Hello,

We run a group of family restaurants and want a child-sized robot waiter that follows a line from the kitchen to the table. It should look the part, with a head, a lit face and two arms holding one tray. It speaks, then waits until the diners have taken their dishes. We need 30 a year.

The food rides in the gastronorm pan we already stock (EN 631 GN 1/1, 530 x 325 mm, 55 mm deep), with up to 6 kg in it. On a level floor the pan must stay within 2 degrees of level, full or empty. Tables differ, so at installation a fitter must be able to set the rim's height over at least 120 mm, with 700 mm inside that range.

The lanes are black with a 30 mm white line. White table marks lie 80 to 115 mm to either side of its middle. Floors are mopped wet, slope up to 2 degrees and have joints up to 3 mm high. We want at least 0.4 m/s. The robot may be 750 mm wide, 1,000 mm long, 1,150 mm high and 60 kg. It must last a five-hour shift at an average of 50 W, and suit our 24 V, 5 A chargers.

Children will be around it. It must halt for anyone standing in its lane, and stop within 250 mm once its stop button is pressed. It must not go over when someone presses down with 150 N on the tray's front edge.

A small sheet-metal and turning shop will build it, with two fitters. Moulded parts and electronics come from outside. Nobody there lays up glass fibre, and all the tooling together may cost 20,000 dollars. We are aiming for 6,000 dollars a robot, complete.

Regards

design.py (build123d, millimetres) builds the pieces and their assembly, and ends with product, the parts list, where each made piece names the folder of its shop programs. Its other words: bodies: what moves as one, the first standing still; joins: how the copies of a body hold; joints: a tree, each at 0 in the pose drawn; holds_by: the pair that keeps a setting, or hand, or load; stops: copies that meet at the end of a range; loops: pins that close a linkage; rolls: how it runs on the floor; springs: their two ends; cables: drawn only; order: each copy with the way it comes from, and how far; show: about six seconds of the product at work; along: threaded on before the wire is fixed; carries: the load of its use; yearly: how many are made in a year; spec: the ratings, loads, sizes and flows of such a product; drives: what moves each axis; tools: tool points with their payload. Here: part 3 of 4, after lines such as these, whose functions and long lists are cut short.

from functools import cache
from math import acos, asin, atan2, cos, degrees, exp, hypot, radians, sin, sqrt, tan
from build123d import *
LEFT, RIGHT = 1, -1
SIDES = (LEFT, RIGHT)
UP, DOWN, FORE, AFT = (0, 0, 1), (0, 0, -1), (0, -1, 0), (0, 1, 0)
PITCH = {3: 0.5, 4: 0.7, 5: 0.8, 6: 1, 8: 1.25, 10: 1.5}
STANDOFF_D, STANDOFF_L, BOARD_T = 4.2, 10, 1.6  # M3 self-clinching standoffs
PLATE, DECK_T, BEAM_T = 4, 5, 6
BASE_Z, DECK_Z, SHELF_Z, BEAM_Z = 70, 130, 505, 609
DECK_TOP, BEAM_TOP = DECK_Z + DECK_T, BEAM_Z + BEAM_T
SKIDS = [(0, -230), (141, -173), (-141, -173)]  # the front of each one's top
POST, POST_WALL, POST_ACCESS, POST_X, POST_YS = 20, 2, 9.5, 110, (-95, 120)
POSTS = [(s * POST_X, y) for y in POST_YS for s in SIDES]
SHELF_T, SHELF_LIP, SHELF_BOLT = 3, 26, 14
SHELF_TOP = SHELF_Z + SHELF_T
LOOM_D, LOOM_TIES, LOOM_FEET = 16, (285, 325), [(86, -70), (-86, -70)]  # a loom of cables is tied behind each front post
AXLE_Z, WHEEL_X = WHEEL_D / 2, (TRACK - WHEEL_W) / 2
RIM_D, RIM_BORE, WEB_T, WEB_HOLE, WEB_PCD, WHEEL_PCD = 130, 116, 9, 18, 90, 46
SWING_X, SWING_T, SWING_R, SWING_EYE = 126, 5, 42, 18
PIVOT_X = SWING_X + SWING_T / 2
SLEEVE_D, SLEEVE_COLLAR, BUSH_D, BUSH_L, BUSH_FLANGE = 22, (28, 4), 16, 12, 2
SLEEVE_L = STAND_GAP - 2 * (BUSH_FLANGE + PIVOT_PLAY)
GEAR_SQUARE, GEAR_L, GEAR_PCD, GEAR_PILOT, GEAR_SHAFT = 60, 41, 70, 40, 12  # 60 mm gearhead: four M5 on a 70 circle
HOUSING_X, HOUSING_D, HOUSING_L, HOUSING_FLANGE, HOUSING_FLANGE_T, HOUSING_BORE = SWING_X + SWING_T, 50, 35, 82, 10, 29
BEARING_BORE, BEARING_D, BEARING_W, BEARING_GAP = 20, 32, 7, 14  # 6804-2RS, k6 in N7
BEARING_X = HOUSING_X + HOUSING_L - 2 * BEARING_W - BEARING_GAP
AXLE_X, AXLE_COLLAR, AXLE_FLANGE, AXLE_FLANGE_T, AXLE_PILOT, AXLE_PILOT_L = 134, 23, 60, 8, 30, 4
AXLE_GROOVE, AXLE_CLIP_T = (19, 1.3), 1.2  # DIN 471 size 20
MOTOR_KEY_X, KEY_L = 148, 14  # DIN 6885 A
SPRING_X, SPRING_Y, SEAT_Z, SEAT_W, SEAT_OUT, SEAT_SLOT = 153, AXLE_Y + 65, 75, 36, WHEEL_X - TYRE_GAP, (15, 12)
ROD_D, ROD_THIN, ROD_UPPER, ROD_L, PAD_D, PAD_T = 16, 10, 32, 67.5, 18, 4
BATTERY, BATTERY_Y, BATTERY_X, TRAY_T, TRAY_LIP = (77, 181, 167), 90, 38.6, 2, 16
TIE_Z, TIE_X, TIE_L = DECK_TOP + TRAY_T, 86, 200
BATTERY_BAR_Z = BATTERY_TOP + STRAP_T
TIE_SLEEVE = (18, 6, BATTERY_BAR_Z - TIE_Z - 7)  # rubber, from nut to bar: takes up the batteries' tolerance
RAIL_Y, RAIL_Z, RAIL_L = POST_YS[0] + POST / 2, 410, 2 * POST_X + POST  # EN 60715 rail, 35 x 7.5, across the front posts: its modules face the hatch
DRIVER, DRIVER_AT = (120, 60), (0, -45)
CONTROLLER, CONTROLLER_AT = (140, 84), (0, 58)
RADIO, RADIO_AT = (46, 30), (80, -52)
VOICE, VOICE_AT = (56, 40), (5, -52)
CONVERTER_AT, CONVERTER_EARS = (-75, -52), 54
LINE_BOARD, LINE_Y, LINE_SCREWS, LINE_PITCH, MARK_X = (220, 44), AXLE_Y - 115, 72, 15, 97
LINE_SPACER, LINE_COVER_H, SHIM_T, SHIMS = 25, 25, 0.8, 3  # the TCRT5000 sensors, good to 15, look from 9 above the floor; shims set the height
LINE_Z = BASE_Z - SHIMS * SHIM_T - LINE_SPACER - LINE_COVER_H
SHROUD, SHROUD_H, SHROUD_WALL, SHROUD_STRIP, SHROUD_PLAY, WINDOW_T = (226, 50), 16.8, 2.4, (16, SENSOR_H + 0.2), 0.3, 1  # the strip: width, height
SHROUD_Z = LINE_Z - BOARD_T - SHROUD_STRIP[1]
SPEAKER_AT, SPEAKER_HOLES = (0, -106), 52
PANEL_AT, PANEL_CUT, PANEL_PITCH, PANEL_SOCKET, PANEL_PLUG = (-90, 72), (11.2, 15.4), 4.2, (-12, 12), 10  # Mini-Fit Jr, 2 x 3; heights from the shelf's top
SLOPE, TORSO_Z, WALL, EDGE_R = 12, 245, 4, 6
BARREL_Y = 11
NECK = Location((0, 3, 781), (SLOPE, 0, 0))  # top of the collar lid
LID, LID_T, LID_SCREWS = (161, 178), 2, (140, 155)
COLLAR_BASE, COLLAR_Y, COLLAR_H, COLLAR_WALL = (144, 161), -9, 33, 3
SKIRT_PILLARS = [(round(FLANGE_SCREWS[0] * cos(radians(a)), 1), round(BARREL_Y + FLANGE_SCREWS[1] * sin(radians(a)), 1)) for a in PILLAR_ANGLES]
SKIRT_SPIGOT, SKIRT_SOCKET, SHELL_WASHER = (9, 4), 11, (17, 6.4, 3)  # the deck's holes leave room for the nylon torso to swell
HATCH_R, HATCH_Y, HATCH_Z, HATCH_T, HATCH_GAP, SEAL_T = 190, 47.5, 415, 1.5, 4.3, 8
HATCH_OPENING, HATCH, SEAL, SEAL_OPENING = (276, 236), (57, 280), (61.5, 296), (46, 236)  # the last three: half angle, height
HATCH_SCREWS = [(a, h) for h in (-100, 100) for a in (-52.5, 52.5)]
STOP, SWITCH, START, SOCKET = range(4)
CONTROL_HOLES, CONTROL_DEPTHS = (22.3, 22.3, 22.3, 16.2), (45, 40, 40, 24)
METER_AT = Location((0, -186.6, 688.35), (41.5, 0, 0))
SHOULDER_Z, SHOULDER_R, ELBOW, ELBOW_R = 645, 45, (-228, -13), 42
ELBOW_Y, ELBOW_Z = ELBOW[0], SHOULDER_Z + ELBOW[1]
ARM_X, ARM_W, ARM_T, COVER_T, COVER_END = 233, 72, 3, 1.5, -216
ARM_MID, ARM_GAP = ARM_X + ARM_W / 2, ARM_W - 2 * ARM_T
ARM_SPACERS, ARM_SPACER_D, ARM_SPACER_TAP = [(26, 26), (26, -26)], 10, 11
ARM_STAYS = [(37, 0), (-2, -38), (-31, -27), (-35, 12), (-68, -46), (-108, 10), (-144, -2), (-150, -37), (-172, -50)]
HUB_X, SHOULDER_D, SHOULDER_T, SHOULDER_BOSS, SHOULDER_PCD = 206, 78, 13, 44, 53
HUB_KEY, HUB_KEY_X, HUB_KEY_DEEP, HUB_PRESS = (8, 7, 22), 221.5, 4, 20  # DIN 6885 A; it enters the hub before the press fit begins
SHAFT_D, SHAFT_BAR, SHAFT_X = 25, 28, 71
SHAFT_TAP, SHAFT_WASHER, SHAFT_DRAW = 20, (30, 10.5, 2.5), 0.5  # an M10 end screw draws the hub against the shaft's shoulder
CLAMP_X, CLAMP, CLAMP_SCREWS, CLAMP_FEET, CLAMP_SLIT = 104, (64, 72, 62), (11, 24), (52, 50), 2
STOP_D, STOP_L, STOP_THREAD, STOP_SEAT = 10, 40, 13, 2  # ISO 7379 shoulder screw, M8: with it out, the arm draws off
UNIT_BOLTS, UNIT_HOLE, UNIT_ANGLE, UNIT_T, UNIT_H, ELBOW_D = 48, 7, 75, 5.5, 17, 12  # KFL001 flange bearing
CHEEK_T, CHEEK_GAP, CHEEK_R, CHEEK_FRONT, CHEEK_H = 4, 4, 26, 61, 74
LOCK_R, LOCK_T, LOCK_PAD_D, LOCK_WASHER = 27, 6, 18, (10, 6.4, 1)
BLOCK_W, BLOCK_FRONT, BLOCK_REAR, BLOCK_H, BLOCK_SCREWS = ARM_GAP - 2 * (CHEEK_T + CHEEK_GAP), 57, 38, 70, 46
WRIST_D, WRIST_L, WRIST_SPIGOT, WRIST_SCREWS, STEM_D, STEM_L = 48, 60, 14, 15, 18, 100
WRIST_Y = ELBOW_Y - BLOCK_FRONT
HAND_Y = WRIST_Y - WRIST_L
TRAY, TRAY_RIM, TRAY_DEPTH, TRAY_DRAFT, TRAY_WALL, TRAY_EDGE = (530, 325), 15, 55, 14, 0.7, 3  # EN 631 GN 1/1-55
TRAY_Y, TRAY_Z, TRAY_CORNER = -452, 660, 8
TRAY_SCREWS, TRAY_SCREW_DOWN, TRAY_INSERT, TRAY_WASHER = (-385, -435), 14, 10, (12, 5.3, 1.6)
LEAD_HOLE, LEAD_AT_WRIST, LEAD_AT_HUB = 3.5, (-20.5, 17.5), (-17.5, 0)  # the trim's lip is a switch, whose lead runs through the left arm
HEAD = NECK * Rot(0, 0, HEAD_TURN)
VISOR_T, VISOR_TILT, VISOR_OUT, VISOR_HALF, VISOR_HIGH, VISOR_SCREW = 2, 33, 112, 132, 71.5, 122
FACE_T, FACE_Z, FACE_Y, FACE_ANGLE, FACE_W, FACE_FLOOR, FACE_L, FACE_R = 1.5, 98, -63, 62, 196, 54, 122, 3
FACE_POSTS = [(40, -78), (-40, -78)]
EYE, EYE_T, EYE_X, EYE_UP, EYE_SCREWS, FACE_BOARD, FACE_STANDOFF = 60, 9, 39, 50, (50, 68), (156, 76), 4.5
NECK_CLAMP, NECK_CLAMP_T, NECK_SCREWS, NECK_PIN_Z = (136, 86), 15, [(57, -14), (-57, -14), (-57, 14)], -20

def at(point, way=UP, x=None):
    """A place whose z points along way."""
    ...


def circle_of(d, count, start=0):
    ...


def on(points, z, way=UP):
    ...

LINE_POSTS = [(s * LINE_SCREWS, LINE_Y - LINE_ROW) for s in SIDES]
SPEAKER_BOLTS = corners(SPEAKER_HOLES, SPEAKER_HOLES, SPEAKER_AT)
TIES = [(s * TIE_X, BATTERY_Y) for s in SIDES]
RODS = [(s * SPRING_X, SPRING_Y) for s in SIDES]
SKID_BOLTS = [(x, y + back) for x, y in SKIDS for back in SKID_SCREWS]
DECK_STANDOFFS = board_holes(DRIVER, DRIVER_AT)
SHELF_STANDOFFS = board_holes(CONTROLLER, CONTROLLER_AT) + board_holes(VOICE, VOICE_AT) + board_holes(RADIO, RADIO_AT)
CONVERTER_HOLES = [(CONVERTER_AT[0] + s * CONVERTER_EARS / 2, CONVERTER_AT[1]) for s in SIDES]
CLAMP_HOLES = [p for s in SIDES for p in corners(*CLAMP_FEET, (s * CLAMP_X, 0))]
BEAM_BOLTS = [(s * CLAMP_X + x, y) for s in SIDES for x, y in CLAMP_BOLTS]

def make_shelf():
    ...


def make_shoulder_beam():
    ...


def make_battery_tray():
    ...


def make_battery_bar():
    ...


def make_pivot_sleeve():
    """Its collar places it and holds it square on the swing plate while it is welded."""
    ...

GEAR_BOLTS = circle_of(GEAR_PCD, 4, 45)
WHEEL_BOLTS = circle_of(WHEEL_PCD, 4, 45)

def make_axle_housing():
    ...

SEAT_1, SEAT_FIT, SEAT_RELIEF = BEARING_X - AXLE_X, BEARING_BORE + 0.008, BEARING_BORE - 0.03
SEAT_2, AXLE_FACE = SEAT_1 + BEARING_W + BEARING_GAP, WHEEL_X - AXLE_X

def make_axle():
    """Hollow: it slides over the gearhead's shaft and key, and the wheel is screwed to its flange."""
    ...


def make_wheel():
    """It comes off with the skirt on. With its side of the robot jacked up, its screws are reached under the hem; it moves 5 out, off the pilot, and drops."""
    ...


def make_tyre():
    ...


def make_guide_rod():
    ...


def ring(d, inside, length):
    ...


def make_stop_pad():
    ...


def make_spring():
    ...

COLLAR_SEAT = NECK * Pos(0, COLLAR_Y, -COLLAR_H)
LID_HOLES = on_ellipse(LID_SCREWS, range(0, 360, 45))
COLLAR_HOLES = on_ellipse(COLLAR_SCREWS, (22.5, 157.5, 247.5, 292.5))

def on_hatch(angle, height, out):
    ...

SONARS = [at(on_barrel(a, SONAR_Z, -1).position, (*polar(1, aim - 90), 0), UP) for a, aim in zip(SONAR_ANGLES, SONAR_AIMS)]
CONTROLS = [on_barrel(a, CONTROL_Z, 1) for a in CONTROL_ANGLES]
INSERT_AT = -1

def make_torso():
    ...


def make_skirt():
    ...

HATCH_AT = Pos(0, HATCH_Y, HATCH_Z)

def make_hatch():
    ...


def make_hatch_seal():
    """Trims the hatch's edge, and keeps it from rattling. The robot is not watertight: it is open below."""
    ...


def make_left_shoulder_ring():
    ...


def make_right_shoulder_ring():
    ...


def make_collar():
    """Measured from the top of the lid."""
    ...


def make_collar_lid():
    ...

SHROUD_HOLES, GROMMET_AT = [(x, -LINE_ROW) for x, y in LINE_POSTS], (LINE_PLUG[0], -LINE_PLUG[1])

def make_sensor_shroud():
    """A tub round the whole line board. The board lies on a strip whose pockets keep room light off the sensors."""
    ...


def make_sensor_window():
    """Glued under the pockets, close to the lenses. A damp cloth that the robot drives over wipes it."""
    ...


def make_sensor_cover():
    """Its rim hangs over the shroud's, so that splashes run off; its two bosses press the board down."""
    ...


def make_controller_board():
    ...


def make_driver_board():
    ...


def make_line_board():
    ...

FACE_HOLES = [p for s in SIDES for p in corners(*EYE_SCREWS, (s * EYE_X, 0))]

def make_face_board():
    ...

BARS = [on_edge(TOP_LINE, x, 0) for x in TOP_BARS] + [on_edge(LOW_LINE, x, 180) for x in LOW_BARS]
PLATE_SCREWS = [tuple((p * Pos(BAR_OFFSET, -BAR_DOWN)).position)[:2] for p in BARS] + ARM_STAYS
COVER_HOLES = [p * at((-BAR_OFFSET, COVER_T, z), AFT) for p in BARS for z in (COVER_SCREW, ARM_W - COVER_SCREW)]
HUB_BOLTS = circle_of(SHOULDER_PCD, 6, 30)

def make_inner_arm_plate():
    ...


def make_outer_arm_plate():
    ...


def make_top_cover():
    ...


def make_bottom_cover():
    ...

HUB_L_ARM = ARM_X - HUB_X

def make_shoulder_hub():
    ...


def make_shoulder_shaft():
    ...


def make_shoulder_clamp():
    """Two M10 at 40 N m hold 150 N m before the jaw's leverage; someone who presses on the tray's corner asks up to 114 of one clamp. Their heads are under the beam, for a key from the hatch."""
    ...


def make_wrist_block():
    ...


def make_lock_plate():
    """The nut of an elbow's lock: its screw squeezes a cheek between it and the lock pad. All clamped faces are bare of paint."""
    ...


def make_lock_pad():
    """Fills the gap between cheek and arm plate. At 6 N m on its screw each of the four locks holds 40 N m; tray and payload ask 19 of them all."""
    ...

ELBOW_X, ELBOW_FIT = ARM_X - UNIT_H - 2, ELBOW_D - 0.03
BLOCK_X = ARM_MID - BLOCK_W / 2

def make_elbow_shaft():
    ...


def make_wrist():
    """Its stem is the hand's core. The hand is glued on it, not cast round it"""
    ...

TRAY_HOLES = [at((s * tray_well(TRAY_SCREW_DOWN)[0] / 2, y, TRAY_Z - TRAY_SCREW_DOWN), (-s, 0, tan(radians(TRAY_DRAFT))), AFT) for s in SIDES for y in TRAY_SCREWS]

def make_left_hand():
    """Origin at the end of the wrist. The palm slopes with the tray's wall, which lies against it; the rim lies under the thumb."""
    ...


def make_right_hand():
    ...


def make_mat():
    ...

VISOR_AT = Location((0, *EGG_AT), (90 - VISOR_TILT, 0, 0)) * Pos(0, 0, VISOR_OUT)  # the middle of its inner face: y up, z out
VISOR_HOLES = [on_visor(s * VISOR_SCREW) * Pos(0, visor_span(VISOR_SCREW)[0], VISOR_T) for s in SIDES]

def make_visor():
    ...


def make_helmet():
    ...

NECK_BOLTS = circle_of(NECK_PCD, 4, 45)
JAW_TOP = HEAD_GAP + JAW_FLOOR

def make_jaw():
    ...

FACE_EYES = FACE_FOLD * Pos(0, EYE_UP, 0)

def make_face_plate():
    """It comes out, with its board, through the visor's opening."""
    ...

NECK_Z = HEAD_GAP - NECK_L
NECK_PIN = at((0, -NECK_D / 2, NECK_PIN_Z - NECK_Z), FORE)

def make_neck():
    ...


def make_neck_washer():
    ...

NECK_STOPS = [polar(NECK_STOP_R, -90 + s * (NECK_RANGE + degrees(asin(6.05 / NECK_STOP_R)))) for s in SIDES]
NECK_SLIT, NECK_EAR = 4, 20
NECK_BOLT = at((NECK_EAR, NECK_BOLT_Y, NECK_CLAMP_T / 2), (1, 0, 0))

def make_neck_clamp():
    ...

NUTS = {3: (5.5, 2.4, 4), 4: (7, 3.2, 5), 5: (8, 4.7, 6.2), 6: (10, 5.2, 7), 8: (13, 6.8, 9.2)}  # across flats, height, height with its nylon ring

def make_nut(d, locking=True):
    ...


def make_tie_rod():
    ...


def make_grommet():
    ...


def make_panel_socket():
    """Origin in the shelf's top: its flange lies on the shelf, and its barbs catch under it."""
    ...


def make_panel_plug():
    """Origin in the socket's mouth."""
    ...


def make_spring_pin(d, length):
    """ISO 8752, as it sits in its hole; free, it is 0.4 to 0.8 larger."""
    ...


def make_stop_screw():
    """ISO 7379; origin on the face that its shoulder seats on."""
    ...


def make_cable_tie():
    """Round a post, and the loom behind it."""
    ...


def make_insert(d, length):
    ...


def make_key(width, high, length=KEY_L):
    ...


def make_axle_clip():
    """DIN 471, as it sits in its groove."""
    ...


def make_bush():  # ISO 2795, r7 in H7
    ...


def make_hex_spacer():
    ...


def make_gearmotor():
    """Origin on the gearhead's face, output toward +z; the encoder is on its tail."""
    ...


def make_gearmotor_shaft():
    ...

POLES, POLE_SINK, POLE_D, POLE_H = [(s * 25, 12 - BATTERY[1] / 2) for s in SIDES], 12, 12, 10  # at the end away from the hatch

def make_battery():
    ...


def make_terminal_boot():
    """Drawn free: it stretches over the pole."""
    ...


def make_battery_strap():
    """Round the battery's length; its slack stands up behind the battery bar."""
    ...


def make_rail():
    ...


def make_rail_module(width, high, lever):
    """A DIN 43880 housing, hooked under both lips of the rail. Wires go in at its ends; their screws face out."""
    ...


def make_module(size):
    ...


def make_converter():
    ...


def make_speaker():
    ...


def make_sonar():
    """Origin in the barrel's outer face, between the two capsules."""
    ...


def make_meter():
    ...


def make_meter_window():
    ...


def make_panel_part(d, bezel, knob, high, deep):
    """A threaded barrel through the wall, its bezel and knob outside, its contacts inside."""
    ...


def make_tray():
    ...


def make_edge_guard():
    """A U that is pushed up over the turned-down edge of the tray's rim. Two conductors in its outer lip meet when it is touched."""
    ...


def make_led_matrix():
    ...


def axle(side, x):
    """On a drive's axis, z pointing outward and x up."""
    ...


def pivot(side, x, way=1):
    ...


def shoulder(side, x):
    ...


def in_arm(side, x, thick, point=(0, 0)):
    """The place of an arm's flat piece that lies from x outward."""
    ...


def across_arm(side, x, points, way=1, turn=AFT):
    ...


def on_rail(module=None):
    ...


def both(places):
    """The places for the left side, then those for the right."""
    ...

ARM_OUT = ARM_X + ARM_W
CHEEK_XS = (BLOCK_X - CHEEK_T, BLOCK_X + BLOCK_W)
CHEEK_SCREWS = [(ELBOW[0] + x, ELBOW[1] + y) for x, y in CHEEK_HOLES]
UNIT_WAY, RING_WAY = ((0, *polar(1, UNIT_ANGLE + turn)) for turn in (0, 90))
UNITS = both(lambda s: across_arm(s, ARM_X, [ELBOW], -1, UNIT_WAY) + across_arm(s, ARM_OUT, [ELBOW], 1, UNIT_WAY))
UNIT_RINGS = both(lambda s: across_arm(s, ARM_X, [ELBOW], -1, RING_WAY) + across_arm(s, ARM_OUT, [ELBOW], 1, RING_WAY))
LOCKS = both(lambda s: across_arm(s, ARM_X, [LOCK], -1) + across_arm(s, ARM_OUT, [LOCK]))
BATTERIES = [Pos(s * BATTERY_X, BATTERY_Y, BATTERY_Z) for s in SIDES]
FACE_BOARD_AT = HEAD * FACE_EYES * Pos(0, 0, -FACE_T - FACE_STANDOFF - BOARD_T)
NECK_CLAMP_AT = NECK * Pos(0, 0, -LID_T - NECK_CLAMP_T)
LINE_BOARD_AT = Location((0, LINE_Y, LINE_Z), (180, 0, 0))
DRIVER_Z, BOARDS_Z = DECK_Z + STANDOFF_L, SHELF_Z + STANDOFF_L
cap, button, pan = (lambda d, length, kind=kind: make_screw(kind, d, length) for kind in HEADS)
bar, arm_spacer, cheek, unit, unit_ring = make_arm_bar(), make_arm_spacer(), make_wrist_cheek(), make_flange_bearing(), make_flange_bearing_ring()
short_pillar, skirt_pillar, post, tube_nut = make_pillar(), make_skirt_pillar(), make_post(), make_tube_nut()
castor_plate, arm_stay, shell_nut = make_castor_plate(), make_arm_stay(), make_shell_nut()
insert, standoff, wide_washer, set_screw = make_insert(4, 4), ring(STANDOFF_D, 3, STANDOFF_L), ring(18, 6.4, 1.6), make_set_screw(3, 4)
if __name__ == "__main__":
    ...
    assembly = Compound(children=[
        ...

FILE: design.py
        *[pivot(s, PIVOT_X - SLEEVE_L / 2) * make_pivot_sleeve() for s in SIDES],  # Pivot sleeve
        *[pivot(s, PIVOT_X - w * (SLEEVE_L / 2 + BUSH_FLANGE), w) * make_bush() for s in SIDES for w in (1, -1)],  # Pivot bush
        *[axle(s, SWING_X) * make_gearmotor() for s in SIDES],  # Gearmotor
        *[axle(s, SWING_X) * make_gearmotor_shaft() for s in SIDES],  # Gearmotor shaft
        *[axle(s, SWING_X - GEAR_L) * p * cap(5, 55) for s in SIDES for p in on(GEAR_BOLTS, 0, DOWN)],  # Gearmotor screw
        *[axle(s, MOTOR_KEY_X) * Pos(GEAR_SHAFT / 2 - 2.5, 0, 0) * make_key(4, 4) for s in SIDES],  # Coupling key
        *[axle(s, HOUSING_X) * make_axle_housing() for s in SIDES],  # Axle housing
        *[axle(s, AXLE_X) * make_axle() for s in SIDES],  # Axle
        *[axle(s, AXLE_X + z) * ring(23.8, BEARING_BORE, BEARING_W) for s in SIDES for z in (SEAT_1, SEAT_2)],  # Bearing inner ring
        *[axle(s, AXLE_X + z) * ring(BEARING_D, 24.4, BEARING_W) for s in SIDES for z in (SEAT_1, SEAT_2)],  # Bearing outer ring
        *[axle(s, BEARING_X - AXLE_CLIP_T) * make_axle_clip() for s in SIDES],  # Axle clip
        *[axle(s, WHEEL_X) * make_wheel() for s in SIDES],  # Wheel
        *[axle(s, WHEEL_X) * make_tyre() for s in SIDES],  # Tyre
        *[axle(s, WHEEL_X) * p * cap(6, 16) for s in SIDES for p in on(WHEEL_BOLTS, WEB_T)],  # Wheel screw
        *[p * make_guide_rod() for p in on(RODS, DECK_Z - ROD_L)],  # Guide rod
        *[p * make_spring() for p in on(RODS, SEAT_Z + SWING_T)],  # Spring
        *[p * make_stop_pad() for p in on(RODS, DECK_Z - ROD_UPPER - PAD_T) + on(RODS, DECK_Z - ROD_L)],  # Stop pad
        *[p * wide_washer for p in on(RODS, DECK_Z - ROD_L, DOWN)],  # Rod washer
        *[p * cap(6, 16) for p in on(RODS, DECK_TOP) + on(RODS, DECK_Z - ROD_L - 1.6, DOWN)],  # Rod screw
        *[p * make_hex_spacer() for p in on(LINE_POSTS, LINE_Z + LINE_COVER_H)],  # Line spacer
        *[Pos(x, y, BASE_Z - k * SHIM_T) * ring(9, 4.3, SHIM_T) for k in range(1, SHIMS + 1) for x, y in LINE_POSTS],  # Line shim
        LINE_BOARD_AT * make_line_board(),  # Line board
        Pos(0, LINE_Y, SHROUD_Z) * make_sensor_shroud(),  # Sensor shroud
        Pos(0, LINE_Y, SHROUD_Z - WINDOW_T) * make_sensor_window(),  # Sensor window
        Pos(0, LINE_Y, LINE_Z) * make_sensor_cover(),  # Sensor cover
        Pos(0, LINE_Y, LINE_Z) * Pos(*GROMMET_AT, LINE_COVER_H - SHROUD_WALL) * make_grommet(),  # Grommet
        *[p * button(4, 12) for p in on(LINE_POSTS, BASE_Z + PLATE)],  # Line spacer screw
        *[p * button(4, 40) for p in on(LINE_POSTS, SHROUD_Z - WINDOW_T, DOWN)],  # Shroud screw
        Pos(*SPEAKER_AT, BASE_Z + PLATE) * make_speaker(),  # Speaker
        *[p * button(4, 12) for p in on(SPEAKER_BOLTS, BASE_Z + PLATE + 2)],  # Speaker screw
        *[p * make_nut(4) for p in on(SPEAKER_BOLTS, BASE_Z, DOWN)],  # Speaker nut
        *[p * skirt_pillar for p in on(SKIRT_PILLARS, DECK_TOP)],  # Skirt pillar
        *[Location((x, y, DECK_TOP), 180 * (y < 0)) * post for x, y in POSTS],  # Post
        *[p * tube_nut for p in on(POSTS, DECK_TOP, DOWN) + on(POSTS, BEAM_Z)],  # Tube nut
        *[p * cap(8, 20) for p in on(POSTS, DECK_Z, DOWN) + on(POSTS, BEAM_TOP)],  # Post screw
        *[Pos(x, y, z) * make_cable_tie() for x, y in POSTS[:2] for z in LOOM_TIES],  # Cable tie
        Pos(0, 0, SHELF_Z) * make_shelf(),  # Shelf

        *[at((x, y - w * (POST / 2 - POST_WALL), SHELF_Z - SHELF_BOLT), (0, w, 0)) * cap(5, 12) for (x, y), w in zip(POSTS, (-1, -1, 1, 1))],  # Shelf screw
        *[at((x, y - w * (POST / 2 + SHELF_T), SHELF_Z - SHELF_BOLT), (0, -w, 0)) * make_nut(5) for (x, y), w in zip(POSTS, (-1, -1, 1, 1))],  # Shelf nut
        Pos(0, 0, BEAM_Z) * make_shoulder_beam(),  # Shoulder beam
        *[Pos(s * CLAMP_X, 0, BEAM_TOP) * make_shoulder_clamp() for s in SIDES],  # Shoulder clamp
        *[p * cap(6, 16) for p in on(CLAMP_HOLES, BEAM_Z, DOWN)],  # Clamp foot screw
        *[p * cap(10, 60) for p in on(BEAM_BOLTS, BEAM_Z, DOWN)],  # Clamp screw
        Pos(0, BATTERY_Y, DECK_TOP) * make_battery_tray(),  # Battery tray
        *[p * make_battery() for p in BATTERIES],  # Battery
        *[p * make_battery_strap() for p in BATTERIES],  # Battery strap
        *[p * q * make_terminal_boot() for p in BATTERIES for q in on(POLES, BATTERY[2] - POLE_SINK)],  # Terminal boot
        Pos(0, BATTERY_Y, BATTERY_BAR_Z) * make_battery_bar(),  # Battery bar
        *[p * make_tie_rod() for p in on(TIES, DECK_Z - 11 + TIE_L)],  # Tie rod
        *[p * ring(*TIE_SLEEVE) for p in on(TIES, TIE_Z + NUTS[6][2])],  # Tie sleeve
        *[p * make_nut(6) for p in on(TIES, DECK_Z, DOWN) + on(TIES, TIE_Z) + on(TIES, BATTERY_BAR_Z + PLATE)],  # Tie nut
        on_rail() * make_rail(),  # Rail
        *[at((s * POST_X, RAIL_Y - POST_WALL, RAIL_Z), FORE) * cap(5, 12) for s in SIDES],  # Rail screw
        *[at((s * POST_X, RAIL_Y + 1, RAIL_Z), AFT) * make_nut(5) for s in SIDES],  # Rail nut
        on_rail("fuse") * make_rail_module(17.5, 62, 24),  # Main fuse
        on_rail("charge fuse") * make_rail_module(17.5, 62, 24),  # Charge fuse
        on_rail("brake") * make_rail_module(17.5, 58, 30),  # Brake resistor
        on_rail("breaker") * make_rail_module(17.5, 70, 6),  # Breaker
        on_rail("relay") * make_rail_module(35.5, 64, 10),  # Motor relay
        on_rail("logic fuse") * make_rail_module(17.5, 62, 24),  # Logic fuse
        on_rail("return") * make_rail_module(35.5, 50, 30),  # Return terminal
        *[p * standoff for p in on(DECK_STANDOFFS, DECK_Z) + on(SHELF_STANDOFFS, SHELF_Z)],  # Standoff
        Pos(*DRIVER_AT, DRIVER_Z) * make_driver_board(),  # Driver board
        Pos(*CONTROLLER_AT, BOARDS_Z) * make_controller_board(),  # Controller board
        Pos(*VOICE_AT, BOARDS_Z) * make_module(VOICE),  # Voice module
        Pos(*RADIO_AT, BOARDS_Z) * make_module(RADIO),  # Radio module
        *[p * pan(3, 6) for p in on(DECK_STANDOFFS, DRIVER_Z + BOARD_T) + on(SHELF_STANDOFFS, BOARDS_Z + BOARD_T)],  # Board screw
        Pos(*CONVERTER_AT, SHELF_TOP) * make_converter(),  # Converter
        *[p * button(4, 12) for p in on(CONVERTER_HOLES, SHELF_TOP + 3)],  # Converter screw
        *[p * make_nut(4) for p in on(CONVERTER_HOLES, SHELF_Z, DOWN)],  # Converter nut
        Pos(*PANEL_AT, SHELF_TOP) * make_panel_socket(),  # Panel socket
        Pos(*PANEL_AT, SHELF_TOP + PANEL_SOCKET[1]) * make_panel_plug(),  # Panel plug
        Pos() * make_skirt(),  # Skirt
        Pos() * make_torso(),  # Torso
        *[p * shell_nut for p in on(SKIRT_PILLARS, TORSO_Z + WALL)],  # Shell nut
        *[p * ring(*SHELL_WASHER) for p in on(SKIRT_PILLARS, DECK_Z, DOWN)],  # Shell washer
        *[p * cap(6, 16) for p in on(SKIRT_PILLARS, DECK_Z - SHELL_WASHER[2], DOWN)],  # Shell screw
        Pos(0, 0, SHOULDER_Z) * make_left_shoulder_ring(),  # Left shoulder ring
        Pos(0, 0, SHOULDER_Z) * make_right_shoulder_ring(),  # Right shoulder ring
        *[p * make_sonar() for p in SONARS],  # Sonar
        METER_AT * make_meter(),  # Meter
        METER_AT * Pos(0, 4, 3.5) * make_meter_window(),  # Meter window
        CONTROLS[STOP] * make_panel_part(22, 29, 40, 28, CONTROL_DEPTHS[STOP]),  # Stop button
        CONTROLS[SWITCH] * make_panel_part(22, 29, 22, 12, CONTROL_DEPTHS[SWITCH]),  # Power switch
        CONTROLS[START] * make_panel_part(22, 29, 22, 8, CONTROL_DEPTHS[START]),  # Start button
        CONTROLS[SOCKET] * make_panel_part(16, 19, 16, 9, CONTROL_DEPTHS[SOCKET]),  # Charging socket
        *[p * Pos(0, 0, -WALL - 4.7) * ring(d + 8, round(d), 4) for p, d in zip(CONTROLS[:SOCKET], CONTROL_HOLES)],  # Switch nut
        CONTROLS[SOCKET] * Pos(0, 0, -WALL - 4.4) * ring(22, 16, 4),  # Socket nut
        *[on_hatch(a, h, INSERT_AT) * insert for a, h in HATCH_SCREWS],  # Hatch insert
        HATCH_AT * make_hatch_seal(),  # Hatch seal
        *[on_hatch(a, h, INSERT_AT) * ring(7, 4.3, HATCH_GAP - INSERT_AT - 0.03) for a, h in HATCH_SCREWS],  # Hatch spacer
        HATCH_AT * make_hatch(),  # Hatch
        *[on_hatch(a, h, HATCH_GAP + HATCH_T) * button(4, 12) for a, h in HATCH_SCREWS],  # Hatch screw
        *[COLLAR_SEAT * p * insert for p in on(COLLAR_HOLES, 0)],  # Collar insert
        NECK * make_collar(),  # Collar
        *[COLLAR_SEAT * p * button(4, 8) for p in on(COLLAR_HOLES, COLLAR_WALL)],  # Collar screw
        *[NECK * p * make_insert(4, 6) for p in on(LID_HOLES, -LID_T)],  # Lid insert
        NECK * Pos(0, 0, -LID_T) * make_collar_lid(),  # Collar lid
        *[NECK * p * pan(4, 8) for p in on(LID_HOLES, 0)],  # Lid screw
        NECK_CLAMP_AT * make_neck_clamp(),  # Neck clamp
        *[NECK * p * button(4, 16) for p in on(NECK_SCREWS, 0)],  # Neck clamp screw
        NECK_CLAMP_AT * NECK_BOLT * cap(5, 50),  # Neck pinch screw
        NECK_CLAMP_AT * NECK_BOLT * at((0, 0, -2 * NECK_EAR), DOWN) * make_nut(5),  # Neck pinch nut
        *[NECK_CLAMP_AT * p * cap(4, 12) for p in on(NECK_STOPS, 0, DOWN)],  # Neck stop
        NECK * make_neck_washer(),  # Neck washer
        HEAD * Pos(0, 0, NECK_Z) * make_neck(),  # Neck
        HEAD * Pos(0, 0, NECK_Z) * NECK_PIN * Pos(0, 0, -6) * make_spring_pin(5, 20),  # Neck pin
        HEAD * make_jaw(),  # Jaw
        *[HEAD * p * button(5, 10) for p in on(NECK_BOLTS, JAW_TOP)],  # Jaw screw
        *[HEAD * p * make_insert(4, 6) for p in on(FACE_POSTS, FACE_Z)],  # Face insert
        HEAD * make_face_plate(),  # Face plate
        *[HEAD * p * button(4, 8) for p in on(FACE_POSTS, FACE_Z + FACE_T)],  # Face plate screw
        *[HEAD * FACE_EYES * p * ring(6, 3.2, FACE_STANDOFF) for p in on(FACE_HOLES, -FACE_T, DOWN)],  # Face standoff
        FACE_BOARD_AT * make_face_board(),  # Face board
        *[FACE_BOARD_AT * Pos(s * EYE_X, 0, BOARD_T) * make_led_matrix() for s in SIDES],  # LED matrix
        *[HEAD * FACE_EYES * p * pan(3, 16) for p in on(FACE_HOLES, 0)],  # Face board screw
        *[FACE_BOARD_AT * p * make_nut(3) for p in on(FACE_HOLES, 0, DOWN)],  # Face board nut
        HEAD * make_helmet(),  # Helmet
        *[HEAD * VISOR_AT * p * Pos(0, 0, -VISOR_T - 0.1) * make_insert(3, 4) for p in VISOR_HOLES],  # Visor insert
        HEAD * VISOR_AT * make_visor(),  # Visor
        *[HEAD * VISOR_AT * p * pan(3, 6) for p in VISOR_HOLES],  # Visor screw
        *[shoulder(s, SHAFT_X) * make_shoulder_shaft() for s in SIDES],  # Shoulder shaft
        *[Pos(s * CLAMP_X, 0, SHOULDER_Z + STOP_SEAT) * make_stop_screw() for s in SIDES],  # Stop screw
        *[shoulder(s, HUB_X) * make_shoulder_hub() for s in SIDES],  # Shoulder hub
        *[shoulder(s, HUB_KEY_X) * Pos(SHAFT_D / 2 - HUB_KEY_DEEP, 0, 0) * make_key(*HUB_KEY) for s in SIDES],  # Hub key
        *[in_arm(s, ARM_X, ARM_T) * make_inner_arm_plate() for s in SIDES],  # Inner arm plate
        *[in_arm(s, ARM_OUT - ARM_T, ARM_T) * make_outer_arm_plate() for s in SIDES],  # Outer arm plate
        *[p * cap(6, 16) for p in both(lambda s: across_arm(s, ARM_X + ARM_T, HUB_BOLTS))],  # Hub screw
        across_arm(LEFT, HUB_X - 1, [LEAD_AT_HUB])[0] * ring(LEAD_HOLE + 0.04, 2.1, HUB_L_ARM + ARM_T + 2),  # Lead grommet
        *[shoulder(s, ARM_X + ARM_T) * ring(*SHAFT_WASHER) for s in SIDES],  # Shaft washer
        *[shoulder(s, ARM_X + ARM_T + SHAFT_WASHER[2]) * cap(10, 20) for s in SIDES],  # Shaft screw
        *[in_arm(s, ARM_X + ARM_T, ARM_GAP) * p * bar for s in SIDES for p in BARS],  # Arm bar
        *[in_arm(s, ARM_X + ARM_T, ARM_GAP, p) * arm_stay for s in SIDES for p in ARM_STAYS],  # Arm stay
        *[p * pan(3, 8) for p in both(lambda s: across_arm(s, ARM_X, PLATE_SCREWS, -1) + across_arm(s, ARM_OUT, PLATE_SCREWS))],  # Arm plate screw
        *[in_arm(s, ARM_X + ARM_T, ARM_GAP, p) * arm_spacer for s in SIDES for p in ARM_SPACERS],  # Arm spacer
        *[p * pan(4, 12) for p in both(lambda s: across_arm(s, ARM_X, ARM_SPACERS, -1) + across_arm(s, ARM_OUT, ARM_SPACERS))],  # Arm spacer screw
        *[in_arm(s, ARM_X, ARM_W) * make_top_cover() for s in SIDES],  # Top cover
        *[in_arm(s, ARM_X, ARM_W) * make_bottom_cover() for s in SIDES],  # Bottom cover
        *[in_arm(s, ARM_X, ARM_W) * p * button(3, 6) for s in SIDES for p in COVER_HOLES],  # Cover screw
        *[p * unit for p in UNITS],  # Elbow bearing
        *[p * unit_ring for p in UNIT_RINGS],  # Elbow bearing ring
        *[p * at((ELBOW_FIT / 2 + 4, 0, UNIT_H - 2.5), (1, 0, 0)) * set_screw for p in UNIT_RINGS],  # Elbow set screw
        *[p * q * button(6, 16) for p in UNITS for q in on(circle_of(UNIT_BOLTS, 2), -ARM_T, DOWN)],  # Elbow bearing screw
        *[p * q * make_nut(6) for p in UNITS for q in on(circle_of(UNIT_BOLTS, 2), UNIT_T)],  # Elbow bearing nut
        *[p * make_elbow_shaft() for p in both(lambda s: across_arm(s, ELBOW_X, [ELBOW]))],  # Elbow shaft
        *[in_arm(s, x, LOCK_T, ELBOW) * make_lock_plate() for s in SIDES for x in (BLOCK_X, BLOCK_X + BLOCK_W - LOCK_T)],  # Lock plate
        *[p * Pos(0, 0, -ARM_T - CHEEK_GAP) * make_lock_pad() for p in LOCKS],  # Lock pad
        *[p * ring(*LOCK_WASHER) for p in LOCKS],  # Lock washer
        *[p * Pos(0, 0, LOCK_WASHER[2]) * button(6, 20) for p in LOCKS],  # Lock screw
        *[in_arm(s, x, CHEEK_T, ELBOW) * cheek for s in SIDES for x in CHEEK_XS],  # Wrist cheek
        *[in_arm(s, BLOCK_X, BLOCK_W, ELBOW) * make_wrist_block() for s in SIDES],  # Wrist block
        *[p * button(4, 12) for p in both(lambda s: across_arm(s, CHEEK_XS[0], CHEEK_SCREWS, -1) + across_arm(s, CHEEK_XS[1] + CHEEK_T, CHEEK_SCREWS))],  # Cheek screw
        *[at((s * ARM_MID, WRIST_Y, ELBOW_Z), FORE, (1, 0, 0)) * make_wrist() for s in SIDES],  # Wrist
        *[at((s * ARM_MID, ELBOW_Y - BLOCK_REAR, ELBOW_Z + w * WRIST_SCREWS), AFT) * button(6, 30) for s in SIDES for w in SIDES],  # Wrist screw
        Pos(ARM_MID, HAND_Y, ELBOW_Z) * make_left_hand(),  # Left hand
        Pos(-ARM_MID, HAND_Y, ELBOW_Z) * make_right_hand(),  # Right hand
        Pos(0, TRAY_Y, TRAY_Z) * make_tray(),  # Tray
        *[p * make_insert(5, TRAY_INSERT) for p in TRAY_HOLES],  # Tray insert
        *[p * Pos(0, 0, TRAY_WALL) * ring(*TRAY_WASHER) for p in TRAY_HOLES],  # Tray washer
        *[p * Pos(0, 0, TRAY_WALL + TRAY_WASHER[2]) * pan(5, 12) for p in TRAY_HOLES],  # Tray screw
        Pos(0, TRAY_Y, TRAY_Z) * make_edge_guard(),  # Edge guard
        Pos(0, TRAY_Y, TRAY_Z - TRAY_DEPTH + TRAY_WALL) * make_mat(),  # Mat
    ])

# ---------------------------------------------------------------- product

GREEN, WHITE, ZINC, BARE = "#3c9a1c paint", "white paint", "zinc steel", "aluminium"
STEEL, BAR_STEEL, ALLOY, SHEET_ALLOY = "mild steel S235", "free-cutting steel 11SMnPb30", "aluminium 6061-T6", "aluminium 5052-H32"
MADE = [(STEEL, "dark grey paint", ["Deck", "Base plate", "Tail plate", "Shoulder beam", "Battery bar", "Post"]),
        (STEEL, ZINC, ["Pivot stand", "Left swing plate", "Right swing plate", "Pivot sleeve", "Lock plate", "Lock pad"]),
        (BAR_STEEL, ZINC, ["Pillar", "Guide rod", "Elbow shaft"]),
        ("steel C45", "blackened steel", ["Pivot pin", "Axle", "Shoulder shaft"]),
        (ALLOY, BARE, ["Skirt pillar", "Axle housing", "Wheel", "Arm spacer", "Arm stay"]),
        ("aluminium 7075-T6", BARE, ["Shoulder clamp"]),  # its jaws see about 300 MPa
        (ALLOY, "black paint", ["Arm bar"]),
        (ALLOY, GREEN, ["Shoulder hub", "Wrist block", "Neck"]),
        (ALLOY, WHITE, ["Wrist"]),
        (SHEET_ALLOY, BARE, ["Shelf", "Battery tray"]),
        (SHEET_ALLOY, GREEN, ["Hatch", "Collar lid", "Inner arm plate", "Outer arm plate", "Top cover", "Bottom cover", "Wrist cheek"]),
        (SHEET_ALLOY, "#d8d0c8 paint", ["Face plate"]),
        ("PA6", GREEN, ["Torso"]),
        ("ABS", "black plastic", ["Skirt"]),
        ("PA12", GREEN, ["Helmet", "Jaw", "Collar", "Left shoulder ring", "Right shoulder ring"]),
        ("PA12", WHITE, ["Left hand", "Right hand"]),
        ("PETG", "black plastic", ["Sensor shroud", "Sensor cover"]),
        ("acrylic", "clear", ["Sensor window"]),
        ("acrylic", "#d01018 clear", ["Visor"]),
        ("acetal (POM)", "black plastic", ["Neck clamp", "Neck washer", "Skid"]),
        ("rubber", "black rubber", ["Tyre", "Stop pad"]),
        ("foam", "white rubber", ["Hatch seal"]),
        ("silicone", "#4a2a86 rubber", ["Mat"]),
        ("spring steel", "blackened steel", ["Spring"]),
        ("FR4", "green plastic", ["Controller board", "Driver board", "Line board", "Face board"])]
# Screws in metal that have no nylon-ring nut are set with medium threadlocker; those that set the arms have a locking patch instead. Skirt pillars get 2 N m.
STANDARD = {"ISO4762 M4x12": ["Neck stop"], "ISO4762 M5x12": ["Shelf screw", "Rail screw"], "ISO4762 M5x50": ["Neck pinch screw"], "ISO4762 M5x55": ["Gearmotor screw"],
            "ISO4762 M6x16": ["Pillar screw", "Wheel screw", "Rod screw", "Shell screw", "Clamp foot screw", "Hub screw"], "ISO4762 M6x20": ["Skid screw"], "ISO4762 M6x50": ["Castor screw"],
            "ISO4762 M8x20": ["Stand screw", "Post screw"], "ISO4762 M10x20": ["Shaft screw"], "ISO4762 M10x60": ["Clamp screw"],
            "ISO7380 M3x6": ["Cover screw"], "ISO7380 M4x8": ["Collar screw", "Face plate screw"],
            "ISO7380 M4x12": ["Line spacer screw", "Speaker screw", "Converter screw", "Hatch screw", "Cheek screw"],
            "ISO7380 M4x16": ["Neck clamp screw"], "ISO7380 M4x40": ["Shroud screw"], "ISO7380 M5x10": ["Jaw screw"],
            "ISO7380 M6x16": ["Tail castor screw", "Elbow bearing screw"], "ISO7380 M6x20": ["Lock screw"],
            "ISO7380 M6x30": ["Wrist screw"], "ISO7045 M3x6": ["Board screw", "Visor screw"], "ISO7045 M3x8": ["Arm plate screw"], "ISO7045 M3x16": ["Face board screw"],
            "ISO7045 M4x8": ["Lid screw"], "ISO7045 M4x12": ["Arm spacer screw"], "ISO7045 M5x12": ["Tray screw"], "ROD M6x200": ["Tie rod"],
            "ISO4026 M3x4": ["Elbow set screw"], "ISO10511 M3": ["Face board nut"], "ISO10511 M4": ["Speaker nut", "Converter nut"],
            "ISO7040 M5": ["Shelf nut", "Rail nut", "Neck pinch nut"], "ISO7040 M6": ["Castor nut", "Tie nut", "Elbow bearing nut"], "ISO7040 M8": ["Stand nut"],
            "DIN6799 9": ["Pivot clip"], "ISO2338 4x8": ["Stand dowel"], "ISO7089 M4": ["Line shim"],
            "BEARING 6804": ["Bearing inner ring", "Bearing outer ring"], "STANDOFF M3x10": ["Standoff"],
            "INSERT M3x4": ["Visor insert"], "INSERT M4x4": ["Hatch insert", "Collar insert"], "INSERT M4x6": ["Lid insert", "Face insert"], "INSERT M5x10": ["Tray insert"]}
SPRAYED = ["Cover screw", "Arm plate screw", "Arm spacer screw", "Elbow bearing nut", "Cheek screw", "Lid screw", "Hatch screw"]  # touched up in the body's colour
SCREW_FINISH = {**{name: {"finish": GREEN} for name in SPRAYED}, "Lock screw": {"finish": ZINC}, "Tray screw": {"finish": "stainless steel", "material": "stainless steel 304"}}


def thread(male, d, start, end, pitch=None):
    return {"male": male, "d": d, "pitch": pitch or PITCH[d], "from": start, "to": end}


def unit_of(name, finish, grams, material="ABS", threads=()):
    return {"bought": name, "finish": finish, "material": material, "grams": grams, **({"threads": list(threads)} if threads else {})}


GEARMOTOR = "DC gear motor 24 V 40 W, 50:1, 60 rpm, with Hall sensors"
CASTOR_UNIT, TAIL_UNIT = "swivel castor 75 x 25, plate 60 x 60, 60 kg", "swivel castor 50 x 20, plate 60 x 60, 40 kg"
FLANGE_UNIT, METER_UNIT = "flange bearing KFL001, 12 bore", "LED panel display 5 V 0.4 W, four digits"
BLACK, GREY = "black plastic", "light grey plastic"
UNITS_BOUGHT = {
    "Gearmotor": unit_of(GEARMOTOR, "dark grey paint", 1350, STEEL), "Gearmotor shaft": unit_of(GEARMOTOR, "steel", 50, "steel C45"),
    "Castor plate": unit_of(CASTOR_UNIT, ZINC, 80, STEEL), "Castor fork": unit_of(CASTOR_UNIT, ZINC, 130, STEEL), "Castor wheel": unit_of(CASTOR_UNIT, "grey rubber", 110, "PA6"),
    "Tail castor plate": unit_of(TAIL_UNIT, ZINC, 80, STEEL), "Tail castor fork": unit_of(TAIL_UNIT, ZINC, 90, STEEL), "Tail castor wheel": unit_of(TAIL_UNIT, "grey rubber", 45, "PA6"),
    "Castor spacer": unit_of("steel spacer 6.4 x 12 x 30", ZINC, 19, STEEL),
    "Elbow bearing": unit_of(FLANGE_UNIT, GREEN, 45, "zinc"),
    "Elbow bearing ring": unit_of(FLANGE_UNIT, "steel", 20, "bearing steel 100Cr6", [thread(False, 3, [9, 0, UNIT_H - 2.5], [6, 0, UNIT_H - 2.5])]),
    "Pivot bush": unit_of("sintered bronze flange bush ISO 2795, 12 x 16 x 12", "bronze", 9, "sintered bronze"),
    "Coupling key": unit_of("parallel key DIN 6885 A 4 x 4 x 14", "steel", 2, "steel C45"), "Rod washer": unit_of("large washer ISO 7093 M6", ZINC, 3, STEEL),
    "Axle clip": {**unit_of("circlip DIN 471 20 x 1.2", "blackened steel", 1.3, "spring steel"), "flexible": True},
    "Shell washer": unit_of("heavy washer DIN 7349 M6", ZINC, 4.6, STEEL), "Lock washer": unit_of("serrated conical safety washer 6.4 x 10 x 1", ZINC, 0.4, "spring steel"),
    "Tray washer": unit_of("bonded sealing washer 5.3 x 12, stainless with an EPDM face", "stainless steel", 0.8, "stainless steel 304"),
    "Shell nut": unit_of("flanged knurled press-in nut M6", "brass", 5, "brass C360", [thread(False, 6, [0, 0, -WALL], [0, 0, 3])]),
    "Tube nut": unit_of("weld-in threaded insert M8 for 20 x 20 x 2 tube", "steel", 39, STEEL, [thread(False, 8, [0, 0, 0], [0, 0, -24])]),
    "Neck pin": unit_of("slotted spring pin ISO 8752 5 x 20", "blackened steel", 2, "spring steel"),
    "Hub key": unit_of("parallel key DIN 6885 A 8 x 7 x 22", "steel", 9, "steel C45"), "Shaft washer": unit_of("large washer ISO 7093 M10", ZINC, 12, STEEL),
    "Stop screw": unit_of("shoulder screw ISO 7379 10 x M8 x 40", "blackened steel", 40, "alloy steel 42CrMo4", [thread(True, 8, [0, 0, 0], [0, 0, -STOP_THREAD])]),
    "Battery strap": unit_of("endless polyester webbing strap 25 wide, 720 round", "orange plastic", 18, "fabric"),
    "Terminal boot": unit_of("battery terminal boot 20 x 16", "black rubber", 3, "rubber"),
    "Edge guard": unit_of("push-on switching edge for 0.7 sheet, 730 long, closes at 5 N, with 8k2 end resistor and plug-in lead", "#c0281e rubber", 20, "TPE"),
    "Tie sleeve": unit_of("rubber tube 6 x 18, cut to length", "black rubber", 41, "rubber"), "Cable tie": unit_of("cable tie 4.8 x 200", BLACK, 1, "PA6"),
    "Cable bushing": unit_of("snap bushing 35 mm for 4 mm plate", BLACK, 3, "PA6"), "Shelf bushing": unit_of("snap bushing 35 mm for 3 mm plate", BLACK, 3, "PA6"),
    "Deck bushing": unit_of("snap bushing 35 mm for 5 mm plate", BLACK, 3, "PA6"), "Hatch spacer": unit_of("nylon spacer 4.3 x 7 x 5.3", "white plastic", 0.2, "PA6"),
    "Line spacer": unit_of("hexagon spacer M4 x 25", "brass", 7, "brass C360", [thread(False, 4, [0, 0, 0], [0, 0, LINE_SPACER])]),
    "Grommet": unit_of("cable grommet 5 x 9 for a 2.4 wall", "black rubber", 0.5, "rubber"), "Face standoff": unit_of("nylon spacer 3.2 x 6 x 4.5", "white plastic", 0.1, "PA6"),
    "Lead grommet": unit_of("silicone sleeve grommet 2 x 3.5, cut to 32", "black rubber", 0.3, "silicone"),
    "Panel socket": unit_of("Mini-Fit Jr panel housing, six contacts 9 A", "white plastic", 4, "PA6"),
    "Panel plug": unit_of("Mini-Fit Jr latching plug, six contacts 9 A", "white plastic", 3, "PA6"),
    "Battery": unit_of("sealed lead battery 12 V 20 Ah", BLACK, 6000), "Rail": unit_of("top-hat rail EN 60715, 35 x 7.5 x 240", ZINC, 80, STEEL),
    "Main fuse": unit_of("rail fuse holder with 20 A fuse", GREY, 60), "Logic fuse": unit_of("rail fuse holder with 3 A fuse", GREY, 60),
    "Charge fuse": unit_of("rail fuse holder with 6 A fuse", GREY, 60), "Brake resistor": unit_of("rail-mounted wirewound resistor 2.2 ohm 25 W", GREY, 60),
    "Breaker": unit_of("DC circuit breaker 16 A", GREY, 110), "Motor relay": unit_of("rail contactor 25 A, two make and one break contact, force-guided, coil 24 V 2 W", GREY, 200),
    "Return terminal": unit_of("rail distribution terminal 80 A", "blue plastic", 60),
    "Converter": unit_of("DC-DC converter 24 V to 5 V 3 A, common ground, potted", "black paint", 70, ALLOY),
    "Voice module": unit_of("speech module 5 V with 3 W amplifier", "blue plastic", 15), "Radio module": unit_of("433 MHz serial radio module 5 V 0.5 W", "blue plastic", 10),
    "Speaker": unit_of("loudspeaker 66 mm, 8 ohm 5 W", BLACK, 110, STEEL), "Sonar": unit_of("ultrasonic range module HC-SR04, 5 V 15 mA", "dark grey paint", 9),
    "Meter": unit_of(METER_UNIT, BLACK, 35), "Meter window": unit_of(METER_UNIT, "#7a1420 plastic", 3, "acrylic"),
    "LED matrix": unit_of("LED matrix 8 x 8, 60 mm, red, 2 V 20 mA", "#30060a plastic", 25),
    "Stop button": unit_of("emergency stop button 22 mm, latching, one break contact 10 A", "red plastic", 60, threads=[thread(True, 22, [0, 0, 0], [0, 0, -16], 1)]),
    "Power switch": unit_of("rotary power switch 22 mm, 10 A", BLACK, 45, threads=[thread(True, 22, [0, 0, 0], [0, 0, -16], 1)]),
    "Start button": unit_of("push button 22 mm, one make contact 10 A", "green plastic", 40, threads=[thread(True, 22, [0, 0, 0], [0, 0, -16], 1)]),
    "Charging socket": unit_of("panel socket GX16, three female contacts, 7 A", "chrome", 18, "zinc", [thread(True, 16, [0, 0, 0], [0, 0, -16], 1)]),
    "Switch nut": unit_of("panel ring nut M22 x 1", BLACK, 2, threads=[thread(False, 22, [0, 0, 0], [0, 0, 4], 1)]),
    "Socket nut": unit_of("panel ring nut M16 x 1", "chrome", 4, "zinc", [thread(False, 16, [0, 0, 0], [0, 0, 4], 1)]),
    "Tray": unit_of("gastronorm pan EN 631 GN 1/1-55, with four holes", "stainless steel", 1250, "stainless steel 304")}


def one(name, k=1):
    return f"{name}-{k}"


def run(name, count, block=0):
    """The copies of a piece in blocks of count: block 0 is the left side's, block 1 the right side's."""
    return [one(name, block * count + k + 1) for k in range(count)]


def share(counts, block):
    return [copy for name, count in counts.items() for copy in run(name, count, block)]


def pairs(copies, host, how):
    return [[copy, host, how] for copy in copies]


def put(copies, way=None, travel=40):
    copies = [copies] if isinstance(copies, str) else copies
    return {"put": copies, **({"from": list(way), "travel": travel} if way else {})}


def built(name, steps, way, travel):
    """A group that is built aside, then put in."""
    return [{"group": name, "steps": steps}, put("@" + name, way, travel)]


def way_of(place, sign=1):
    return tuple(round(sign * v, 5) for v in Plane(place).z_dir)


def each(name, places, travel=30, sign=1, first=1):
    """One step a copy, each along its own axis."""
    return [put(one(name, first + k), way_of(p, sign), travel) for k, p in enumerate(places)]


def from_inside(name, places):
    """In by the torso's open foot, then out to the wall."""
    return [{"put": [one(name, n)], "path": [way_of(p, -70), [0, 0, -420]]} for n, p in enumerate(places, 1)]


def onto_flange(name):
    """In by the torso's open foot, out over its flange, and down."""
    return [{"put": [one(name, n)], "path": [[0, 0, 15], [-x / 2, (BARREL_Y - y) / 2, 0], [0, 0, -60]]} for n, (x, y) in enumerate(SKIRT_PILLARS, 1)]


SILL_LIFT = HATCH_Z - HATCH_OPENING[1] / 2 + 4 - TIE_Z


def over_sill(copy, lift):
    """In through the hatch, and down."""
    return {"put": [copy], "path": [[0, 0, lift], [0, 350, 0]]}


HAND = ("Left", "Right")
SWING_PARTS = {"Pivot sleeve": 1, "Pivot bush": 2, "Gearmotor": 1, "Gearmotor screw": 4, "Axle housing": 1, "Bearing outer ring": 2}
WHEEL_PARTS = {"Wheel": 1, "Tyre": 1, "Gearmotor shaft": 1, "Coupling key": 1, "Axle": 1, "Bearing inner ring": 2, "Axle clip": 1, "Wheel screw": len(WHEEL_BOLTS)}
ARM_PARTS = {"Inner arm plate": 1, "Outer arm plate": 1, "Shoulder shaft": 1, "Stop screw": 1, "Shoulder hub": 1, "Hub key": 1, "Hub screw": len(HUB_BOLTS), "Shaft washer": 1, "Shaft screw": 1,
             "Arm bar": len(BARS), "Arm stay": len(ARM_STAYS), "Arm plate screw": 2 * len(PLATE_SCREWS), "Arm spacer": 2, "Arm spacer screw": 4, "Top cover": 1, "Bottom cover": 1,
             "Cover screw": len(COVER_HOLES), "Elbow bearing": 2, "Elbow bearing screw": 4, "Elbow bearing nut": 4, "Lock plate": 2, "Lock pad": 2, "Lock washer": 2, "Lock screw": 2}
FOREARM_PARTS = {"Wrist block": 1, "Wrist cheek": 2, "Cheek screw": 4, "Elbow shaft": 1, "Elbow bearing ring": 2, "Elbow set screw": 2, "Wrist": 1, "Wrist screw": 2,
                 "Tray insert": 2, "Tray washer": 2, "Tray screw": 2}
HEAD_PARTS = {"Jaw": 1, "Neck": 1, "Neck pin": 1, "Jaw screw": 4, "Face insert": 2, "Face plate": 1, "Face plate screw": 2, "Face standoff": 8, "Face board": 1,
              "LED matrix": 2, "Face board screw": 8, "Face board nut": 8, "Helmet": 1, "Visor insert": 2, "Visor": 1, "Visor screw": 2}
MODULES = ["Charge fuse-1", "Main fuse-1", "Breaker-1", "Motor relay-1", "Brake resistor-1", "Logic fuse-1", "Return terminal-1"]
HEAD_UP, ACROSS = way_of(NECK), (-1, 0, 0)

SPRING_FOOT, SPRING_HEAD = SEAT_Z + SWING_T, DECK_Z


def drive_steps(k):
    out, inward = (SIDES[k], 0, 0), (-SIDES[k], 0, 0)
    n, a, b = k + 1, 2 * k + 1, 2 * k + 2
    bearing = [[one("Bearing inner ring", j), one("Bearing outer ring", j)] for j in (a, b)]
    return built(f"{HAND[k]} drive", [
        put(f"{HAND[k]} swing plate-1"), put(one("Pivot sleeve", n), out), put(one("Pivot bush", a), inward), put(one("Pivot bush", b), out),
        put([one("Gearmotor", n), one("Gearmotor shaft", n)], inward, 60), put(one("Coupling key", n), UP),
        *built(f"{HAND[k]} axle", [put(one("Axle housing", n)), put(bearing[1], out), put(one("Axle", n), out, 50), put(bearing[0], inward), put(one("Axle clip", n), inward)], out, 60),
        put(run("Gearmotor screw", 4, k), inward, 90), *built(f"{HAND[k]} wheel", [put(one("Wheel", n)), put(one("Tyre", n), inward, 50)], out, 30),
        put(run("Wheel screw", len(WHEEL_BOLTS), k), out, 50)], UP, 120) + [put(one("Pivot pin", n), inward, 90), put(run("Pivot clip", 2, k), UP)]


def castor_steps(name, block):
    return [*(put([one(f"{name} {part}", n) for part in ("plate", "fork", "wheel")], DOWN) for n in (1, 2)),
            put(run(f"{name} screw", 8), DOWN, 60), put(run("Castor nut", 8, block), UP)]


def battery_steps(n):
    return [{"group": f"battery {n}", "steps": [put(one("Battery", n)), {"put": [one("Battery strap", n)], "in_place": "tied"}]}, over_sill(f"@battery {n}", SILL_LIFT)]


def arm_steps(k):
    side, n = SIDES[k], k + 1
    out, inward, inner, outer = (side, 0, 0), (-side, 0, 0), 2 * k, 2 * k + 1

    def bearing(j, way):
        return [put([one("Elbow bearing", j + 1), one("Elbow bearing ring", j + 1)], way), put(run("Elbow bearing screw", 2, j), [-v for v in way]), put(run("Elbow bearing nut", 2, j), way)]

    spindle = [put(one("Elbow shaft", n)), put(one("Lock plate", inner + 1), inward, 60), put(one("Lock plate", outer + 1), out, 60)]
    forearm = [put(one("Wrist block", n)), put(one("Wrist", n), FORE), put(run("Wrist screw", 2, k), AFT), put(one("Wrist cheek", inner + 1), inward),
               put(run("Cheek screw", 2, inner), inward), *built(f"{HAND[k]} elbow shaft", spindle, out, 90),
               put(one("Wrist cheek", outer + 1), out, 60), put(run("Cheek screw", 2, outer), out)]
    covers = [in_arm(side, ARM_X, ARM_W) * p for p in COVER_HOLES]
    return built(f"{HAND[k]} arm", [
        put(one("Shoulder shaft", n)), put(one("Hub key", n), UP), put(one("Shoulder hub", n), out),
        *built(f"{HAND[k]} inner plate", [put(one("Inner arm plate", n)), *bearing(inner, inward),
                                          put(run("Arm bar", len(BARS), k) + run("Arm stay", len(ARM_STAYS), k) + run("Arm spacer", 2, k), out),
                                          put(run("Arm plate screw", len(PLATE_SCREWS), inner) + run("Arm spacer screw", 2, inner), inward)], out, 40),
        put(run("Hub screw", len(HUB_BOLTS), k), out, 80), put(one("Shaft washer", n), out, 80), put(one("Shaft screw", n), out, 80),
        *([put("Lead grommet-1", out, 80)] if side == LEFT else []),
        put(one("Lock pad", inner + 1), out), *built(f"{HAND[k]} forearm", forearm, out, 110), put(one("Lock pad", outer + 1), out),
        *built(f"{HAND[k]} outer plate", [put(one("Outer arm plate", n)), *bearing(outer, out)], out, 50),
        put(run("Arm plate screw", len(PLATE_SCREWS), outer) + run("Arm spacer screw", 2, outer), out),
        *(put(one(name, j + 1), way) for j, way in ((inner, inward), (outer, out)) for name in ("Lock washer", "Lock screw")),
        put(run("Elbow set screw", 2, k), RING_WAY, 15), put(one("Top cover", n), out, 110), put(one("Bottom cover", n), out, 110),
        *each("Cover screw", covers, 15, first=k * len(covers) + 1), put(f"{HAND[k]} hand-1", FORE, 110),
        put(run("Tray insert", 2, k), way_of(TRAY_HOLES[2 * k]))], out, 170)


ORDER = [
    put("Base plate-1"), put("Cable bushing-1", UP), put(run("Stand dowel", 4), UP), put(run("Pivot stand", 2), UP), put(run("Stand screw", 4), UP), put(run("Stand nut", 4), DOWN),
    put("Speaker-1", UP), put(run("Speaker screw", 4), UP), put(run("Speaker nut", 4), DOWN),
    put(run("Line spacer screw", 2), UP), *(put(run("Line shim", 2, k), DOWN) for k in range(SHIMS)), put(run("Line spacer", 2), DOWN),
    *built("sensor cover", [put("Sensor cover-1"), put("Grommet-1", UP)], DOWN, 40), put("Line board-1", DOWN),
    *built("sensor shroud", [put("Sensor shroud-1"), put("Sensor window-1", DOWN)], DOWN, 40), put(run("Shroud screw", 2), DOWN, 50),
    *drive_steps(0), *drive_steps(1), put(run("Pillar", 4), UP), put(run("Pillar screw", 4), DOWN), put(run("Spring", 2), UP),
    *built("deck", [put("Deck-1"), put(run("Deck bushing", 2), UP), put(run("Standoff", 4), DOWN),
                    *(step for n in range(1, 5) for step in built(f"post {n}", [put(one("Post", n)), put(one("Tube nut", n), DOWN), put(one("Tube nut", n + 4), UP)], UP, 40)),
                    put(run("Post screw", 4), DOWN), put(run("Guide rod", 2), DOWN), put(run("Rod screw", 2), UP), put(run("Stop pad", 2), DOWN, 50),
                    put("Battery tray-1", UP), put(run("Tie rod", 2), UP, 200), put(run("Tie nut", 2), DOWN), put(run("Tie nut", 2, 1), UP, 200), put(run("Tie sleeve", 2), UP, 200),
                    put("Rail-1", AFT), put(run("Rail screw", 2), FORE), put(run("Rail nut", 2), AFT)], UP, 140),
    put(run("Pillar screw", 4, 2), UP), put(run("Stop pad", 2, 1), DOWN), put(run("Rod washer", 2), DOWN), put(run("Rod screw", 2, 1), DOWN),
    put(run("Castor spacer", 8), DOWN), *castor_steps("Castor", 0), put(run("Skid", len(SKIDS)), DOWN), put(run("Skid screw", len(SKID_BOLTS)), UP),
    *built("tail", [put("Tail plate-1"), *castor_steps("Tail castor", 1), put(run("Pillar", 4, 1), UP), put(run("Pillar screw", 4, 1), DOWN)], DOWN, 80), put(run("Pillar screw", 4, 3), UP),
    put("Driver board-1", UP), put(run("Board screw", 4), UP), put(MODULES, AFT),
    *built("shelf", [put("Shelf-1"), put(run("Shelf bushing", 2), UP), put(run("Standoff", 16)[4:], DOWN), put(["Controller board-1", "Voice module-1", "Radio module-1", "Converter-1"], UP),
                     put(run("Board screw", 16)[4:] + run("Converter screw", 2), UP), put(run("Converter nut", 2), DOWN), put("Panel socket-1", UP)], UP, 150),
    put(run("Shelf screw", 2), FORE), put(run("Shelf screw", 2, 1), AFT), put(run("Shelf nut", 2), AFT), put(run("Shelf nut", 2, 1), FORE),
    *built("beam", [put("Shoulder beam-1"), put(run("Shoulder clamp", 2), UP), put(run("Clamp foot screw", 8), DOWN), put(run("Clamp screw", 4), DOWN, 70)], UP, 40),
    put(run("Post screw", 4, 1), UP), {"put": run("Cable tie", 4), "in_place": "tied"},
    *built("shells", [put("Torso-1"), *each("Hatch insert", [on_hatch(a, h, 0) for a, h in HATCH_SCREWS]), put(run("Collar insert", 4), HEAD_UP), *onto_flange("Shell nut"),
                      *from_inside("Sonar", SONARS), put(["Meter-1", "Meter window-1"], way_of(METER_AT)),
                      *(put(one(name), way_of(p), 60) for name, p in zip(("Stop button", "Power switch", "Start button", "Charging socket"), CONTROLS)),
                      *from_inside("Switch nut", CONTROLS[:SOCKET]), *from_inside("Socket nut", CONTROLS[SOCKET:]),
                      put("Left shoulder ring-1", (LEFT, 0, 0)), put("Right shoulder ring-1", (RIGHT, 0, 0)), put("Skirt-1", DOWN), put(run("Skirt pillar", 6), DOWN)], UP, 680),
    put(run("Shell washer", 6), DOWN, 100), put(run("Shell screw", 6), DOWN, 100), {"put": ["Panel plug-1"], "path": [[0, 0, 14], [10, 75, 0], [0, 0, -50], [0, 250, 0]]},
    *arm_steps(0), *arm_steps(1), put(run("Stop screw", 2), UP, 55),
    *built("tray", [put("Tray-1"), put("Edge guard-1", DOWN, 15)], FORE, 260), *each("Tray washer", TRAY_HOLES), *each("Tray screw", TRAY_HOLES), put("Mat-1", UP, 70),
    *built("collar", [put("Collar-1"), put(run("Lid insert", 8), HEAD_UP)], HEAD_UP, 40), put(run("Collar screw", 4), HEAD_UP),
    *built("lid", [put("Collar lid-1"), put("Neck clamp-1", way_of(NECK, -1)), put(run("Neck clamp screw", 3), HEAD_UP), put(run("Neck stop", 2), way_of(NECK, -1)),
                   put("Neck washer-1", HEAD_UP), put("Neck-1", HEAD_UP), put("Neck pin-1", way_of(HEAD * NECK_PIN)),
                   put("Neck pinch screw-1", (1, 0, 0), 60), put("Neck pinch nut-1", ACROSS)], HEAD_UP, 50), put(run("Lid screw", 8), HEAD_UP),
    *built("jaw", [put("Jaw-1"), put(run("Face insert", 2), HEAD_UP)], HEAD_UP, 40), put(run("Jaw screw", 4), HEAD_UP),
